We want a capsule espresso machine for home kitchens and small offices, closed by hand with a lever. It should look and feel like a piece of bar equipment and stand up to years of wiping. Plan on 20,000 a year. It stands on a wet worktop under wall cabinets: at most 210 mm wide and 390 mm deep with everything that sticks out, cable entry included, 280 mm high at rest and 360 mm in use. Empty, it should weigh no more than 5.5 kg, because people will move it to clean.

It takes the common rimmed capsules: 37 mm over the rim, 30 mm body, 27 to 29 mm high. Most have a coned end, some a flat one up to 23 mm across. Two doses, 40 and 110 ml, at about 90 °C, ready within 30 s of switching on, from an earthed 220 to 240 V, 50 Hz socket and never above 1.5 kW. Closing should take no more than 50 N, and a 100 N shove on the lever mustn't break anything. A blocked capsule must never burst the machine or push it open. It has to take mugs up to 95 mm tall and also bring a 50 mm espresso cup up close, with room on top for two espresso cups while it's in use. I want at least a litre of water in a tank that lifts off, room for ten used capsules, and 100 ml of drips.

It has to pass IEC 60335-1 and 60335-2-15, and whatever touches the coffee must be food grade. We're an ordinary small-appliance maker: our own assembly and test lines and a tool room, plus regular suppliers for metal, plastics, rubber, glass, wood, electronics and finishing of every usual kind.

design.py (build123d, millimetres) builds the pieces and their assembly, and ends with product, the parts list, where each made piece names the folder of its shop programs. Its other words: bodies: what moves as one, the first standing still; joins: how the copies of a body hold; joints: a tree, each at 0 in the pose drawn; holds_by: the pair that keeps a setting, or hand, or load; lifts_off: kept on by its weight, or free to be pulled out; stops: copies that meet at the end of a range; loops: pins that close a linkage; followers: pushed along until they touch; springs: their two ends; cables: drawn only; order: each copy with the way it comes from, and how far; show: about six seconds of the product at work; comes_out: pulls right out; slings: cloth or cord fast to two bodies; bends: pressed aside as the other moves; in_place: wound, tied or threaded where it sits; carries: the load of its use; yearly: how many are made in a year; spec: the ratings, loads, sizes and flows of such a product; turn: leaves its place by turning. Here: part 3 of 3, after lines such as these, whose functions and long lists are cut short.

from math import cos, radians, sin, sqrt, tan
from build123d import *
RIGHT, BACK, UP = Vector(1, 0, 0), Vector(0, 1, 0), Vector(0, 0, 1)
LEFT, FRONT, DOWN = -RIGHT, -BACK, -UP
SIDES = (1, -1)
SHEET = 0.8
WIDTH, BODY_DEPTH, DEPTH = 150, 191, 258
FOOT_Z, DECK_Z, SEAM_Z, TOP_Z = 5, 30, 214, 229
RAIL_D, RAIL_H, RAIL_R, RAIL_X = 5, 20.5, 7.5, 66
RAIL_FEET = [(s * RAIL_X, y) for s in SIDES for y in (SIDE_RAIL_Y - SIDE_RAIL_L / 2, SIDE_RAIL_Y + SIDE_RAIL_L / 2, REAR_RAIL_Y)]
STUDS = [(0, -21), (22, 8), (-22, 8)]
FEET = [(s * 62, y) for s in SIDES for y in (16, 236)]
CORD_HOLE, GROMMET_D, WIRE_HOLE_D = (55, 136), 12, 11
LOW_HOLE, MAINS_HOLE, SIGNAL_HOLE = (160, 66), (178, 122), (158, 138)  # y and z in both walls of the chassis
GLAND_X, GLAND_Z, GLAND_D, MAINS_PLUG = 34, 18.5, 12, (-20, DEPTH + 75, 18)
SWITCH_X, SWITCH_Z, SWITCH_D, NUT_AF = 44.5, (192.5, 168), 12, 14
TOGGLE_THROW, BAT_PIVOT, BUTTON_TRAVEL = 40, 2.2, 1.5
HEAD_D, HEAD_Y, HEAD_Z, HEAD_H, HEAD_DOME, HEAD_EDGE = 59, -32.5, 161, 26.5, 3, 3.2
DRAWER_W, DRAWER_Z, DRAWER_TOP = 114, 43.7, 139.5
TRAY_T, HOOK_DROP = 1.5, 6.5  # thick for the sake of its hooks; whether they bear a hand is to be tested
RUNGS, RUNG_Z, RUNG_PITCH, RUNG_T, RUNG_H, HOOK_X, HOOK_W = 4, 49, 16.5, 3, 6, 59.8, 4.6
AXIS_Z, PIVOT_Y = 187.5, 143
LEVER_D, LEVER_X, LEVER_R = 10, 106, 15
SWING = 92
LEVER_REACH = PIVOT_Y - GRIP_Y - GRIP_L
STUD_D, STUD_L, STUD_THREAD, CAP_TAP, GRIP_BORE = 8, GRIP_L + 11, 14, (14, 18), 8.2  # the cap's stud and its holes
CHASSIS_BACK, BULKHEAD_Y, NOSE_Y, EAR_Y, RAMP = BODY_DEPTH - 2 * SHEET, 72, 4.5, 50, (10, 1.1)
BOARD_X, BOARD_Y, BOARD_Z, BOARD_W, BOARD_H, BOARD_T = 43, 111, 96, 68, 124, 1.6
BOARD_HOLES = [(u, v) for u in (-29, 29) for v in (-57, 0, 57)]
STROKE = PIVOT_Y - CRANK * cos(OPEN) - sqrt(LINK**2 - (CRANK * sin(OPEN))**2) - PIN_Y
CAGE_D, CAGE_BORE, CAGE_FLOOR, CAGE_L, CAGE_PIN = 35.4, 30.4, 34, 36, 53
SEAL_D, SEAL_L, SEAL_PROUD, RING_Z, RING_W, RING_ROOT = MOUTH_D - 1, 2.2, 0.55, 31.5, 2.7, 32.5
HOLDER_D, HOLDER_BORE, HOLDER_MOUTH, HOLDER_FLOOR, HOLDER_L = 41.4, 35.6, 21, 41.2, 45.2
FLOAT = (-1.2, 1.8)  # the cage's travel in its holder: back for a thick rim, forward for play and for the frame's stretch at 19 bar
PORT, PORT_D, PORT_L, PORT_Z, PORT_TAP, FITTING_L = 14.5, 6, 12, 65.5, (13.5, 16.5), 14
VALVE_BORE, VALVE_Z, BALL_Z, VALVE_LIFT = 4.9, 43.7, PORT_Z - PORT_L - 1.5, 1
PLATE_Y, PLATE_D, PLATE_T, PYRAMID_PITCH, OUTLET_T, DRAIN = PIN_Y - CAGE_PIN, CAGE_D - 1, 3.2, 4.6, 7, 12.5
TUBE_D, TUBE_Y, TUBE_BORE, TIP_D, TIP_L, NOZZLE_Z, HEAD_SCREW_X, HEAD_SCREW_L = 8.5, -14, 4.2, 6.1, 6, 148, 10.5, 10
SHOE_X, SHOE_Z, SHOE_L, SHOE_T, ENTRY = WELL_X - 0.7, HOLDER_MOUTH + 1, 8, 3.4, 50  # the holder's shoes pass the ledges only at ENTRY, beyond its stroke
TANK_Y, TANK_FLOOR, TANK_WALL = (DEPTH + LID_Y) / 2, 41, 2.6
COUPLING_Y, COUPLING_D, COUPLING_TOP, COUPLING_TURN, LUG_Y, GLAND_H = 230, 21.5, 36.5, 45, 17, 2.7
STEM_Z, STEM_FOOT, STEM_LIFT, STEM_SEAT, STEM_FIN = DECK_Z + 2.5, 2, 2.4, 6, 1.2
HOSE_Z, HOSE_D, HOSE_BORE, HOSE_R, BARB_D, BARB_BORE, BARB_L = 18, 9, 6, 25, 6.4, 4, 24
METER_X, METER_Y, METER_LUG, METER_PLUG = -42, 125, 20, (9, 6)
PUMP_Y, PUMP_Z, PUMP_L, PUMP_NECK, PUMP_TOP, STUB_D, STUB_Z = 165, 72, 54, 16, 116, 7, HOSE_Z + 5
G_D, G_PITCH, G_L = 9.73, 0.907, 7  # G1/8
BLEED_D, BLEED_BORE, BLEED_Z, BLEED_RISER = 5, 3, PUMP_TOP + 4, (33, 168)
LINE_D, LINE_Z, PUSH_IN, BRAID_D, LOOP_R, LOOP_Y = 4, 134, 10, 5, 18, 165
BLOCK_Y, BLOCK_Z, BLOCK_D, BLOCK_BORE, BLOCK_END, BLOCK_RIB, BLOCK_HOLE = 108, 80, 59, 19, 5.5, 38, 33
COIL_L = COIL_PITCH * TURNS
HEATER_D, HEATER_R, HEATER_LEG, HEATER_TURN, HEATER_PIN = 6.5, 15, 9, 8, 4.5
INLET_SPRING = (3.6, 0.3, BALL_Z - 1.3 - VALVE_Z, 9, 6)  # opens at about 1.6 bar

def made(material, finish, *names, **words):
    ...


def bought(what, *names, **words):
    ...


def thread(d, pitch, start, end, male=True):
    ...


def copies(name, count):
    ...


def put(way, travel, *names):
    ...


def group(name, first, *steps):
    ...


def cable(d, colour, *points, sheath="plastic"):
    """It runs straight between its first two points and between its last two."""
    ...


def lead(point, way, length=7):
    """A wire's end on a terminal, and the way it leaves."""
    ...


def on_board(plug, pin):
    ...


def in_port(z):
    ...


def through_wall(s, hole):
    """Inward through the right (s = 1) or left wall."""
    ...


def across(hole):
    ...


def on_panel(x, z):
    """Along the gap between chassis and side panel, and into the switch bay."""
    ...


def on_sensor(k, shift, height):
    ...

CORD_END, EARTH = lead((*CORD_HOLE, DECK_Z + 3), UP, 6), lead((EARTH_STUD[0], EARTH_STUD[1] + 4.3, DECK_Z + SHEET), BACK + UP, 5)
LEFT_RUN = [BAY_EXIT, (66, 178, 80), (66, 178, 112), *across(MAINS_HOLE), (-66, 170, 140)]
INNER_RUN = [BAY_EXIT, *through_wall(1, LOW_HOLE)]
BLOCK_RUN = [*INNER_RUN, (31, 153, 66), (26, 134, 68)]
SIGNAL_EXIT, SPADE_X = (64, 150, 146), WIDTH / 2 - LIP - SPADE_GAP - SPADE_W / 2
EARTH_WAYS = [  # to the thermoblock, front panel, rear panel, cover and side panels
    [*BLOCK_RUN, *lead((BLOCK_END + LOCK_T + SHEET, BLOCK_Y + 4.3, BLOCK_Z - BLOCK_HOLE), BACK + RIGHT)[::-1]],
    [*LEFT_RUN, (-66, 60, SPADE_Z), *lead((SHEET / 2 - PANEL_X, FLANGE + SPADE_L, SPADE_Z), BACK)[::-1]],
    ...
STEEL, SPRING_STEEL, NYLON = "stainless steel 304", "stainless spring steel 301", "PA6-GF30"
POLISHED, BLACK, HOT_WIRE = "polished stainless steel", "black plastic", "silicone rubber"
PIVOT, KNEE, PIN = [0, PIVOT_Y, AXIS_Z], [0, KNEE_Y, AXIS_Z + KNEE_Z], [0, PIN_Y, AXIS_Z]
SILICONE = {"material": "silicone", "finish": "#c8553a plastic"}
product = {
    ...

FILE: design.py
    "pieces": {
        **made(STEEL, POLISHED, "Skirt", "Right panel", "Left panel", "Front panel", "Rear panel", "Top cover", "Tank lid", "Drawer face", "Drawer pull",
               "Drip tray", "Grate", "Head cover", "Side rail", "Rear rail"),
        **made(STEEL, POLISHED, "Lever", threads=[{"male": False, "d": STUD_D, "pitch": 1.25, "from": [LEVER_X, -LEVER_REACH, 0], "to": [LEVER_X, CAP_TAP[0] - LEVER_REACH, 0]}]),

        **made(STEEL, POLISHED, "End cap", threads=thread(STUD_D, 1.25, STUD_THREAD - STUD_L, -STUD_L)),  # set with thread-locker
        **made(STEEL, "stainless steel", "Shaft", "Cage pin", "Water coil"),
        **made(SPRING_STEEL, "stainless steel", "Tank spring", "Inlet spring"),
        **made("stainless steel 420", "stainless steel", "Blade ring"),
        **made(SPRING_STEEL, "stainless steel", "Capsule retainer", flexible=True),
        **made("sintered stainless steel", "stainless steel", "Crank"),
        **made("aluminium 5052-H32", "black paint", "Name plate"),
        **made("aluminium A380", "aluminium", "Thermoblock"),
        **made("zinc", "chrome", "Bezel", "Collar"),
        **made("walnut", "walnut", "Grip"),
        **made("ABS V0", BLACK, "Base"),
        **made("PA6-GF30 V0", BLACK, "Right chassis", "Left chassis"),
        **made(NYLON, BLACK, "Brew frame", "Link", "Neck"),
        **made("PPS-GF40", BLACK, "Capsule cage", "Cage holder", "Pyramid plate", "Outlet", "Spout"),
        **made("PP", BLACK, "Capsule bin", "Tray liner", "Coupling", "Coupling funnel", "Valve stem"),
        **made("PP V0", BLACK, "Drip gutter"),
        **made("copolyester", "clear", "Water tank"),
        **made("silicone", "#c8553a plastic", "Rim seal"),
        **made("rubber EPDM", "black rubber", "Pump damper"),
        **made("FR4", "green", "Control board"),
        **bought("TAPPING 2.9x9.5", "Front screw", "Rear screw", "Ear screw", "Cover screw", "Frame screw", "Skirt screw", "Meter screw", "Board screw"),
        **bought("TAPPING 2.9x13", "Base screw", "Head screw"),
        **bought("TAPPING 2.9x9.5", "Blade screw", "Outlet screw", "Coupling screw", "Deck screw", material=STEEL),
        **bought("TAPPING 2.9x6.5", "Retainer screw", material=STEEL),
        **bought("TAPPING 2.2x6.5", "Name plate screw", material=STEEL, finish=POLISHED),
        **bought("ISO7045 M3x6", "Rail screw"),
        **bought("wide washer 3.2 x 10 x 1", "Rail washer", material=STEEL, finish="stainless steel"),
        **bought("ISO7045 M4x20", "Block screw"),
        **bought("DIN137 M4", "Block washer"),
        **bought("ISO7045 M5x16", "Key screw", material=STEEL),
        **bought("spring lock washer M5, 5.1 x 9.2 x 1.2", "Key washer", material=SPRING_STEEL, finish="stainless steel"),
        **bought("ISO7045 M4x8", "Earth screw", "Earth stud"),
        **bought("ISO4032 M4", "Earth nut"),
        **bought("countersunk tapping screw ISO 7050, 2.9 x 13", "Collar screw", material=STEEL, finish=POLISHED, threads=thread(2.9, -1.1, -1.5, -13)),
        **bought("ISO2338 8x45", "Knee pin", material=STEEL),
        **bought("wave spring washer 10.5 x 16, 80 N at 0.7 mm, 1.6 mm free", "Wave washer", material=SPRING_STEEL, finish="stainless steel", flexible=True),
        **bought("crest-to-crest wave spring 27 x 35, 110 N at 4 mm, 8.4 mm free", "Cage spring", material=SPRING_STEEL, finish="stainless steel"),
        **bought("toothed lock washer M4", "Lock washer", material="spring steel", finish="zinc steel"),
        **bought("power supply module, 230 V in, 5 V 3 W out", "Supply module", finish=BLACK, grams=20),
        **bought("DIN6799 8", "Shaft clip", material=SPRING_STEEL),
        **bought("DIN6799 7", "Pin clip", material=SPRING_STEEL),
        **bought("silicone valve ball 4 mm, 70 Shore", "Inlet ball", **SILICONE),  # seats in the fitting's bore
        **bought("FOOT 20x5", "Foot"),
        **bought("FOOT 5x1", "Tray bumper"),
        **bought("GLAND M12", "Cord gland"),
        **bought("ORING 32x2", "Cage O-ring", material="rubber EPDM"),
        **bought("ORING 6x2", "Spout O-ring", **SILICONE),
        **bought("ORING 3x2.5", "Valve O-ring", **SILICONE),
        **bought("ORING 13.6x2", "Coupling O-ring", **SILICONE),
        **bought("push-on clip for a 3 mm stud", "Push nut", material="spring steel", finish="blackened steel"),
        **bought("tinned ring terminal M4", "Earth tag", material="brass", finish="tin"),
        **bought("weld-on spade terminal 6.3 x 0.8", "Earth spade", material=STEEL, finish="stainless steel"),
        **bought("grommet for a 12 mm hole", "Grommet", material="rubber", finish="black rubber"),
        **bought("gland lock nut M12x1.5", "Gland nut", material="PA6", finish=BLACK, threads=thread(12, 1.5, 0, 4, False)),
        **bought("panel nut M12x0.75", "Panel nut", material="brass", finish="chrome", threads=thread(SWITCH_D, 0.75, 0, 2.5, False)),
        **bought("toggle switch 250 V 10 A, 12 mm", "Power switch", finish="chrome", grams=18, threads=thread(SWITCH_D, 0.75, -SHEET, 5)),
        **bought("toggle switch 250 V 10 A, 12 mm", "Switch bat", finish="chrome", grams=2),
        **bought("push button switch 12 mm, momentary", "Dose button", finish="chrome", grams=8, threads=thread(SWITCH_D, 0.75, 0, -12)),
        **bought("push button switch 12 mm, momentary", "Button cap", finish="chrome", grams=2),
        **bought("panel indicator lamp with a green LED, M12x0.75", "Ready lamp", finish="chrome", grams=8, threads=thread(SWITCH_D, 0.75, 0, -12)),
        **bought("vibration pump 230 V 48 W 19 bar with diode, thermal protector and G1/8 outlet", "Pump", finish="#b02820 plastic", grams=430,
                 threads=thread(G_D, G_PITCH, PUMP_TOP - PUMP_Z, PUMP_TOP - PUMP_Z - G_L - 1, False)),
        **bought("push-on inlet elbow for the pump, with O-ring and a barb for 6 mm hose", "Pump elbow", material="PP", finish="white plastic"),
        **bought("self-priming valve G1/8 with O-rings, push-in for 4 mm hose, 25 bar", "Priming valve", material="PPS-GF40", finish=BLACK, threads=thread(G_D, G_PITCH, 0, -G_L)),
        **bought("turbine flow meter with Hall sensor 5 V", "Flow meter", material="PP", finish="white plastic", grams=15),
        **bought("tubular heater 230 V 1200 W", "Heater", material=STEEL, finish="stainless steel", grams=70),
        **bought("thermal fuse cut-out 250 V 10 A 150 C, M4 stud", "Thermal cut-out", finish="brass", grams=6, threads=thread(4, 0.7, 0, -5.5)),
        **bought("NTC thermistor 100 k thermostat probe, M4 stud", "Thermistor", finish="brass", grams=3, threads=thread(4, 0.7, 0, -5.5)),
        **bought("union, compression for 6 mm tube to push-in for 4 mm hose, 25 bar, with O-rings", "Union", material=STEEL, finish="stainless steel"),
        **bought("push-in fitting M6 x 12 for 4 mm hose, 25 bar, with O-rings", "Cage fitting", material=STEEL, finish="stainless steel", threads=thread(PORT_D, 1, 0, -PORT_L)),
        **bought("silicone hose 6 x 9", "Tank hose", "Pump hose", material="silicone", finish="white plastic", tube=HOSE_D),
        **bought("silicone hose 3 x 5", "Bleed hose", material="silicone", finish="white plastic", tube=BLEED_D),
        **bought("glass-braided silicone pressure hose 2 x 5, 25 bar, 185 long between crimped 4 mm stems", "Brew hose", material="silicone", finish="white plastic", tube=BRAID_D),
        **bought("PTFE pressure hose 2 x 4", "Pump line", material="PTFE", finish="white plastic", flexible=True),
        **bought("earthed mains plug 250 V 16 A", "Mains plug", finish=BLACK, grams=50),
    },
    "bodies": {
        "frame": [],
        "lever": ["Lever-1", "Grip-1", "End cap-1", "Key screw-1", "Key washer-1", "Shaft-1", "Shaft clip-1", "Crank-1", "Crank-2", "Knee pin-1"],
        "link": ["Link-1"],
        "holder": ["Cage holder-1", "Cage pin-1", "Pin clip-1", "Cage spring-1", "Blade ring-1", "Blade screw-1", "Inlet spring-1", "Cage fitting-1"],
        "cage": ["Capsule cage-1", "Rim seal-1", "Cage O-ring-1"],
        "ball": ["Inlet ball-1"],
        "drawer": ["Capsule bin-1", "Drawer face-1", "Drawer pull-1", "Name plate-1", *copies("Name plate screw", 2)],
        "tray": ["Drip tray-1", "Tray liner-1", "Grate-1", *copies("Tray bumper", 2)],
        "tank": ["Water tank-1", "Tank spring-1"],
        "stem": ["Valve stem-1", "Valve O-ring-1"],
        "lid": ["Tank lid-1"],
        "bat": ["Switch bat-1"],
        "lungo cap": ["Button cap-1"],
        "espresso cap": ["Button cap-2"],
    },
    "joins": [
        *[[foot, "Base-1", "glue"] for foot in copies("Foot", len(FEET))],
        *[[bumper, "Drip tray-1", "glue"] for bumper in copies("Tray bumper", 2)],
        *[[nut, "Bezel-1", "clamp"] for nut in copies("Push nut", len(STUDS))],
        *[[damper, "Pump-1", "press"] for damper in copies("Pump damper", 2)],
        *[["Knee pin-1", crank, "press"] for crank in copies("Crank", 2)],
        *[[union, "Water coil-1", "crimp"] for union in copies("Union", 2)],  # the union's nut swages a ferrule onto the tube
        *[["Pump line-1", end, "press"] for end in ("Priming valve-1", "Union-1")],  # toothed collets hold these two lines
        *[["Brew hose-1", end, "press"] for end in ("Union-2", "Cage fitting-1")],
        *[["Bleed hose-1", end, "press"] for end in ("Priming valve-1", "Drip gutter-1")], ["Pump elbow-1", "Pump-1", "press"],
        ["Tank hose-1", "Coupling-1", "press"], ["Tank hose-1", "Flow meter-1", "press"], ["Pump hose-1", "Flow meter-1", "press"], ["Pump hose-1", "Pump elbow-1", "press"],  # barbs
        ["Thermoblock-1", "Water coil-1", "overmould"], ["Thermoblock-1", "Heater-1", "overmould"],
        ["Drawer pull-1", "Drawer face-1", "weld"], ["Earth spade-1", "Top cover-1", "weld"],  # spot welds
        ["Pyramid plate-1", "Outlet-1", "weld"],
        ["Rim seal-1", "Capsule cage-1", "overmould"], ["Supply module-1", "Control board-1", "solder"],
        ["Tray liner-1", "Drip tray-1", "rests"], ["Grate-1", "Tray liner-1", "rests"],
    ],
    "joints": [
        {"name": "lever", "type": "hinge", "on": "frame", "moves": "lever", "at": PIVOT, "axis": LEFT, "range": [0, SWING], "holds_by": ["Wave washer-1", "Shaft clip-1"]},  # shut, it also lies past centre
        {"name": "knee", "type": "hinge", "on": "lever", "moves": "link", "at": KNEE, "axis": RIGHT},
        {"name": "holder", "type": "slide", "on": "frame", "moves": "holder", "at": PIN, "axis": BACK, "range": [-0.1, STROKE]},
        {"name": "cage", "type": "slide", "on": "holder", "moves": "cage", "at": [0, PLATE_Y + RING_Z, AXIS_Z], "axis": FRONT, "range": FLOAT},
        {"name": "inlet valve", "type": "slide", "on": "holder", "moves": "ball", "at": in_port(BALL_Z), "axis": FRONT, "range": [0, VALVE_LIFT], "holds_by": "load"},  # its spring, not a stop, ends the lift
        {"name": "drawer", "type": "slide", "on": "frame", "moves": "drawer", "at": [0, 0, DRAWER_Z], "axis": FRONT, "range": [0, BULKHEAD_Y], "comes_out": True},
        {"name": "tray", "type": "slide", "on": "frame", "moves": "tray", "at": [0, 0, RUNG_Z], "axis": UP, "range": [0, HOOK_DROP - TRAY_T - 1], "lifts_off": True},  # then off its rung and onto any other
        {"name": "tank", "type": "slide", "on": "frame", "moves": "tank", "at": [0, COUPLING_Y, DECK_Z], "axis": UP, "range": [0, SEAM_Z - DECK_Z], "comes_out": True},
        {"name": "tank valve", "type": "slide", "on": "tank", "moves": "stem", "at": [0, COUPLING_Y, STEM_Z], "axis": DOWN, "range": [0, STEM_LIFT]},
        {"name": "lid", "type": "slide", "on": "tank", "moves": "lid", "at": [0, COUPLING_Y, TOP_Z], "axis": UP, "range": [0, 30], "comes_out": True},
        {"name": "power", "type": "hinge", "on": "frame", "moves": "bat", "at": [-SWITCH_X, -BAT_PIVOT, SWITCH_Z[0]], "axis": RIGHT, "range": [0, TOGGLE_THROW], "holds_by": ["Switch bat-1", "Power switch-1"]},
        *[{"name": name, "type": "slide", "on": "frame", "moves": f"{name} cap", "at": [SWITCH_X, 0, z], "axis": BACK, "range": [0, BUTTON_TRAVEL]} for name, z in zip(("lungo", "espresso"), SWITCH_Z)],
    ],
    "loops": [{"between": ["link", "holder"], "at": PIN, "axis": RIGHT}],
    "stops": [{"joint": "lever", "at": end, "between": ["Crank-1", "Brew frame-1"]} for end in (0, SWING)]
    + [{"joint": "cage", "at": end, "between": ["Capsule cage-1", stop]} for end, stop in zip(FLOAT, ("Cage holder-1", "Blade ring-1"))],
    "followers": [{"joint": "tank valve", "between": ["Valve stem-1", "Coupling-1"], "toward": 1},
                  {"joint": "cage", "between": ["Capsule cage-1", "Pyramid plate-1"], "toward": 1}],
    "bends": [[leaf, "Capsule cage-1"] for leaf in copies("Capsule retainer", 2)],
    "slings": [["Brew hose-1", "frame", "holder"]],  # the limp hose is fast to both, and its loop follows the holder
    "springs": [
        {"copy": "Tank spring-1", "from": ["stem", [0, COUPLING_Y, STEM_Z + STEM_FOOT]], "to": ["tank", [0, COUPLING_Y, TANK_FLOOR]]},
        {"copy": "Inlet spring-1", "from": ["holder", in_port(VALVE_Z)], "to": ["ball", in_port(VALVE_Z + INLET_SPRING[2])]},
        {"copy": "Cage spring-1", "from": ["holder", [0, PLATE_Y + HOLDER_FLOOR, AXIS_Z]], "to": ["cage", [0, PLATE_Y + CAGE_L, AXIS_Z]]},
    ],
    "cables": [
        cable(6.5, "black", *lead(MAINS_PLUG, RIGHT, 20), (GLAND_X, DEPTH + 40, GLAND_Z), (GLAND_X, DEPTH + 22, GLAND_Z), (GLAND_X, DEPTH - 20, GLAND_Z),
              (GLAND_X, 170, 15), (46, 144, 13), (*CORD_HOLE, 23), CORD_END[0]),
        cable(3, "brown", *CORD_END, *LEFT_RUN, *on_panel(-SWITCH_X, SWITCH_Z[0] - 6)),  # live, to the toggle and back
        cable(3, "brown", *on_board("J1", 0), (68, 120, 52), *LEFT_RUN, *on_panel(-SWITCH_X, SWITCH_Z[0] + 6)),
        cable(2.4, "blue", *CORD_END, (67, 126, 45), *on_board("J1", 1)[::-1]),  # neutral
        # the earth core lies in a loop, so that it is the last to come taut if the cord slips in its gland
        cable(2.4, "green", *CORD_END, (62, 146, 45), (67, 160, 45), (68, 167, 40), (68, 160, 35), (66, 142, 36), (59, 129, 37), *EARTH[::-1]),  # the other earth leads are spliced to it at its tag
        *[cable(2.4, "green", *EARTH, (65, 134, 42), *way, sheath="plastic" if k else HOT_WIRE) for k, way in enumerate(EARTH_WAYS)],  # the first is bolted to the hot block
        # the plug is reversible, so each of the heater's poles has its cut-out
        cable(2.4, "red", *on_board("J2", 0), (68, 134, 52), *BLOCK_RUN, (16, 104, 120), (8, 98, 146), (-10, 98, 147), *on_sensor(1, -4, 20), sheath=HOT_WIRE),
        cable(2.4, "red", *lead((1.2 - COIL_L - HEATER_LEG - HEATER_PIN, BLOCK_Y + HEATER_R + 1.2, BLOCK_Z - HEATER_TURN), BACK), (-47, 136, 95), (-40, 132, 125), (-24, 120, 144),
              *on_sensor(1, 4, 20), sheath=HOT_WIRE),
        cable(2.4, "blue", *on_board("J2", 1), (68, 140, 52), *BLOCK_RUN, (16, 116, 120), (9, 114, 145), *on_sensor(2, 4, 20), sheath=HOT_WIRE),
        cable(2.4, "blue", *on_sensor(2, -4, 20)[::-1], (10, 101, 144), (20, 95, 110), (21, 93, 80),
              *lead((HEATER_LEG + HEATER_PIN, BLOCK_Y - HEATER_R, BLOCK_Z - HEATER_TURN), RIGHT, 3)[::-1], sheath=HOT_WIRE),
        *[cable(2.4, colour, *on_board("J3", k), (69, 110, 50), *INNER_RUN, (44, PUMP_Y + s * 6, 76), *lead((31, PUMP_Y + s * 8, PUMP_Z + 12), RIGHT)[::-1])
          for k, (s, colour) in enumerate(zip(SIDES, ("red", "blue")))],
        *[cable(1.2, "white", *on_board("J4", k), (64, 100, 146), SIGNAL_EXIT, *through_wall(1, SIGNAL_HOLE), (16, 156, 138), (10, 126, 140), (-20, 122, 140), (-28, 114, 142),
                *on_sensor(0, s * 1.5, 15), sheath=HOT_WIRE) for k, s in enumerate(SIDES)],
        *[cable(1.2, "grey", *on_board("J5", k), (64, 110, 146), SIGNAL_EXIT, *across(SIGNAL_HOLE), (-64, 159, 126), (-64, 160, 78), *through_wall(-1, LOW_HOLE), (-42, 140, 50),
                *lead((METER_X + 2 * k - 2, METER_Y, DECK_Z + 5), UP)[::-1]) for k in range(3)],
        *[cable(1.2, "yellow", *on_board("D3", k), SIGNAL_EXIT, *across(SIGNAL_HOLE), (-63, 140, 140), *on_panel(-SWITCH_X, SWITCH_Z[1] + s * 2.5)) for k, s in enumerate(SIDES)],
        *[cable(1.2, "white", *on_board(plug, k), (65, 104, 154), *on_panel(SWITCH_X, z + s * 2.5)) for plug, z in zip(("SW1", "SW2"), SWITCH_Z) for k, s in enumerate(SIDES)],
    ],
    "carries": [{"on": ["Grate-1"], "newtons": 6}, {"on": ["Top cover-1"], "newtons": 10}],  # a full mug; four cups
    "spec": {
        "size": [None, None, TOP_Z + RAIL_H + RAIL_D / 2], "grams": 4600, "volts": 230, "watts": 1250, "hot": {"Heater-1": 200, "Thermoblock-1": 100},
        "loads": [{"in": "Capsule cage-1", "bar": 19}, {"in": "Cage holder-1", "bar": 19}, {"in": "Water coil-1", "bar": 19}, {"joint": "lever", "newtons": 100}],
        "work": [{"drive": "lever", "by": "hand", "out": "holder", "travel": STROKE, "newtons": 60}],  # pierces the capsule
        "flows": [{"of": "water", "bar": 0.02, "in": [0, COUPLING_Y, TANK_FLOOR + 12], "out": [0, PUMP_Y, STUB_Z + 8], "bore": 1.5},
                  {"of": "water", "bar": 19, "in": [0, PUMP_Y, PUMP_TOP], "out": [0, HEAD_Y, NOZZLE_Z + 2], "open": {"inlet valve": VALVE_LIFT}, "shut": {"inlet valve": 0}, "bore": 0.8}],
    },
    "order": [
        {"put": ["Left chassis-1"]},
        group("piston", "Capsule cage-1", put(FRONT, 5, "Rim seal-1"), put(BACK, 8, "Cage O-ring-1")),  # the seal is moulded in place
        group("cage", "Cage holder-1", put(FRONT, 25, "Cage spring-1"), put(FRONT, 20, "@piston"), put(FRONT, 40, "Blade ring-1"), put(FRONT, 45, "Blade screw-1"),
              put(BACK, 25, "Inlet spring-1"), put(BACK, 20, "Inlet ball-1"), put(BACK, 15, "Cage fitting-1")),
        group("outlet", "Outlet-1", put(BACK, 5, "Pyramid plate-1")),
        group("knee", "Crank-1", put(LEFT, 50, "Knee pin-1"), put(LEFT, 45, "Link-1"), put(LEFT, 15, "Crank-2")),
        group("brew unit", "Brew frame-1", {"put": ["@outlet"], "path": [BACK * 35, UP * 55]}, put(FRONT, 20, "Outlet screw-1"),
              {"put": ["@cage"], "path": [BACK * ENTRY, UP * 9, FRONT * 10, UP * 50]}, put(BACK, 100, "@knee"),
              put(RIGHT, 65, "Cage pin-1"), {"put": ["Pin clip-1"], "path": [BACK * 15, LEFT * 10]}, put(RIGHT, 70, "Shaft-1"), put(LEFT, 10, "Wave washer-1"), put(BACK, 35, "Shaft clip-1"),
              {"put": ["Capsule retainer-1"], "path": [(20, 30, 0)]}, {"put": ["Capsule retainer-2"], "path": [(-20, 30, 0)]},
              put(RIGHT, 15, "Retainer screw-1"), put(LEFT, 15, "Retainer screw-2")),
        group("block", "Water coil-1", put(LEFT, 70, "Heater-1"), put(RIGHT, 60, "Thermoblock-1"), put(UP, 20, *copies("Union", 2)),  # the block is cast round coil and heater
              put(UP, 30, "Thermistor-1", *copies("Thermal cut-out", 2)), put(RIGHT, 15, "Lock washer-1"), put(RIGHT, 15, "Earth tag-1"), put(RIGHT, 20, "Earth screw-1")),
        group("pump", "Pump-1", put(UP, 25, "Pump damper-1"), put(DOWN, 30, "Pump damper-2"), put(UP, 15, "Priming valve-1")),

        put(RIGHT, 60, "@block"), put(LEFT, 5, *copies("Block washer", 2)), put(LEFT, 25, *copies("Block screw", 2)), put(RIGHT, 50, "@pump"), put(UP, 70, "Pump line-1"),
        put(RIGHT, 70, "Drip gutter-1"), put(RIGHT, 30, "Bleed hose-1"),  # soft hoses are bent and pushed along their barbs or stems
        put(RIGHT, 45, "@brew unit"), put(LEFT, 35, "Frame screw-3", "Frame screw-4"), {"put": ["Brew hose-1"], "in_place": "threaded"},
        put(RIGHT, 65, "Right chassis-1"), put(RIGHT, 35, "Frame screw-1", "Frame screw-2"),
        group("skirt", "Skirt-1", put(UP, 10, "Grommet-1"), put(DOWN, 40, "Earth stud-1"), put(UP, 15, "Earth tag-2"), put(UP, 15, "Lock washer-2"), put(UP, 15, "Earth nut-1"),
              put(BACK, 15, "Cord gland-1"), put(FRONT, 12, "Gland nut-1"),
              put(DOWN, 35, "Coupling-1"), put(UP, 10, "Coupling O-ring-1"), put(UP, 15, "Coupling funnel-1"), put(UP, 25, *copies("Coupling screw", 2)),
              put(DOWN, 35, "Flow meter-1"), put(UP, 20, "Meter screw-1"), put(DOWN, 25, "Tank hose-1")),
        put(DOWN, 25, "@skirt"), put(DOWN, 40, *copies("Skirt screw", 2)),
        put(DOWN, 30, "Pump elbow-1"), put(DOWN, 25, "Pump hose-1"),  # in plain sight, from below: the base comes after
        group("base", "Base-1", put(DOWN, 10, *copies("Foot", 4))),
        put(DOWN, 35, "@base"), put(DOWN, 40, *copies("Base screw", 4)), put(UP, 20, *copies("Deck screw", 2)),
        group("board", "Control board-1", put(RIGHT, 30, "Supply module-1")),
        {"put": ["@board"], "turn": {"at": [BOARD_X + BOARD_T, BOARD_Y, BOARD_Z - BOARD_H / 2], "axis": BACK, "angle": 18}, "path": [UP * 4, RIGHT * 40]},  # over the earth stud
        put(RIGHT, 40, *copies("Board screw", len(BOARD_HOLES))),
        group("head", "Spout-1", put(BACK, 10, "Spout O-ring-1"), put(UP, 35, "Head cover-1"), put(BACK, 10, "Neck-1")),
        group("front", "Front panel-1", put(FRONT, 5, "@head"), put(BACK, 30, *copies("Head screw", 2)),
              {"put": ["Power switch-1", "Switch bat-1"], "path": [BACK * 7.5, (0, 30, -11)]}, {"put": ["Panel nut-1"], "path": [FRONT * 6.5, (0, -20, 7)]},
              put(FRONT, 30, "Ready lamp-1", *copies("Dose button", 2), *copies("Button cap", 2)), put(BACK, 30, "Panel nut-2", "Panel nut-3", "Panel nut-4")),
        put(FRONT, 45, "@front"), put(RIGHT, 20, "Front screw-1", "Front screw-2"), put(LEFT, 20, "Front screw-3", "Front screw-4"),
        {"put": ["Rear panel-1"], "path": [BACK * 15, (0, 15, 20)]},
        {"put": ["Right panel-1"], "path": [UP * 3.5, RIGHT * 35]}, {"put": ["Left panel-1"], "path": [UP * 3.5, LEFT * 35]},
        put(UP, 30, *copies("Ear screw", 2)), put(BACK, 20, *copies("Rear screw", 4)), put(RIGHT, 5, "Collar-1"), put(RIGHT, 20, *copies("Collar screw", 2)),
        put(RIGHT, 50, "Lever-1"), put(UP, 45, "Key washer-1"), put(UP, 55, "Key screw-1"), put(FRONT, 65, "Grip-1"), put(FRONT, 75, "End cap-1"),
        group("cover", "Top cover-1", {"put": ["Earth spade-1"], "path": [BACK * 10, DOWN * 5]}, put(UP, 5, *copies("Side rail", 2), "Rear rail-1"),
              {"put": copies("Rail washer", len(RAIL_FEET)), "path": [DOWN * 3, BACK * 5, DOWN * 15]}, put(DOWN, 25, *copies("Rail screw", len(RAIL_FEET))),
              put(UP, 15, "Bezel-1"), put(DOWN, 20, *copies("Push nut", len(STUDS)))),
        {"put": ["@cover"], "turn": {"at": [0, NOSE_Y, TOP_Z], "axis": RIGHT, "angle": 5}, "path": [(0, -8, 0), UP * 30]}, put(BACK, 20, *copies("Cover screw", 2)),
        group("face", "Drawer face-1", put(FRONT, 5, "Drawer pull-1")),
        group("drawer", "Capsule bin-1", put(FRONT, 10, "@face"), put(FRONT, 15, "Name plate-1"), put(FRONT, 20, *copies("Name plate screw", 2))),
        put(FRONT, 80, "@drawer"),
        group("tray", "Drip tray-1", put(BACK, 5, *copies("Tray bumper", 2))),
        {"put": ["@tray"], "path": [UP * 6, FRONT * 15]}, put(UP, 30, "Tray liner-1"), put(UP, 15, "Grate-1"),
        group("tank", "Water tank-1", put(DOWN, 25, "Tank spring-1"), put(DOWN, 35, "Valve stem-1"), put(UP, 190, "Valve O-ring-1")),
        put(UP, 215, "@tank"), put(UP, 20, "Tank lid-1"), put(BACK, 30, "Mains plug-1"),  # cord and leads go in earlier, with the parts that they end on
    ],
    "show": [{"move": {"lever": SWING}, "seconds": 1.5}, {"move": {"lever": 0}, "seconds": 1.5}, {"move": {"espresso": BUTTON_TRAVEL}, "seconds": 0.3},
             {"move": {"espresso": 0}, "seconds": 0.3}, {"light": True, "seconds": 1}, {"move": {"drawer": 50}, "seconds": 0.8}, {"move": {"drawer": 0}, "seconds": 0.8}],
}
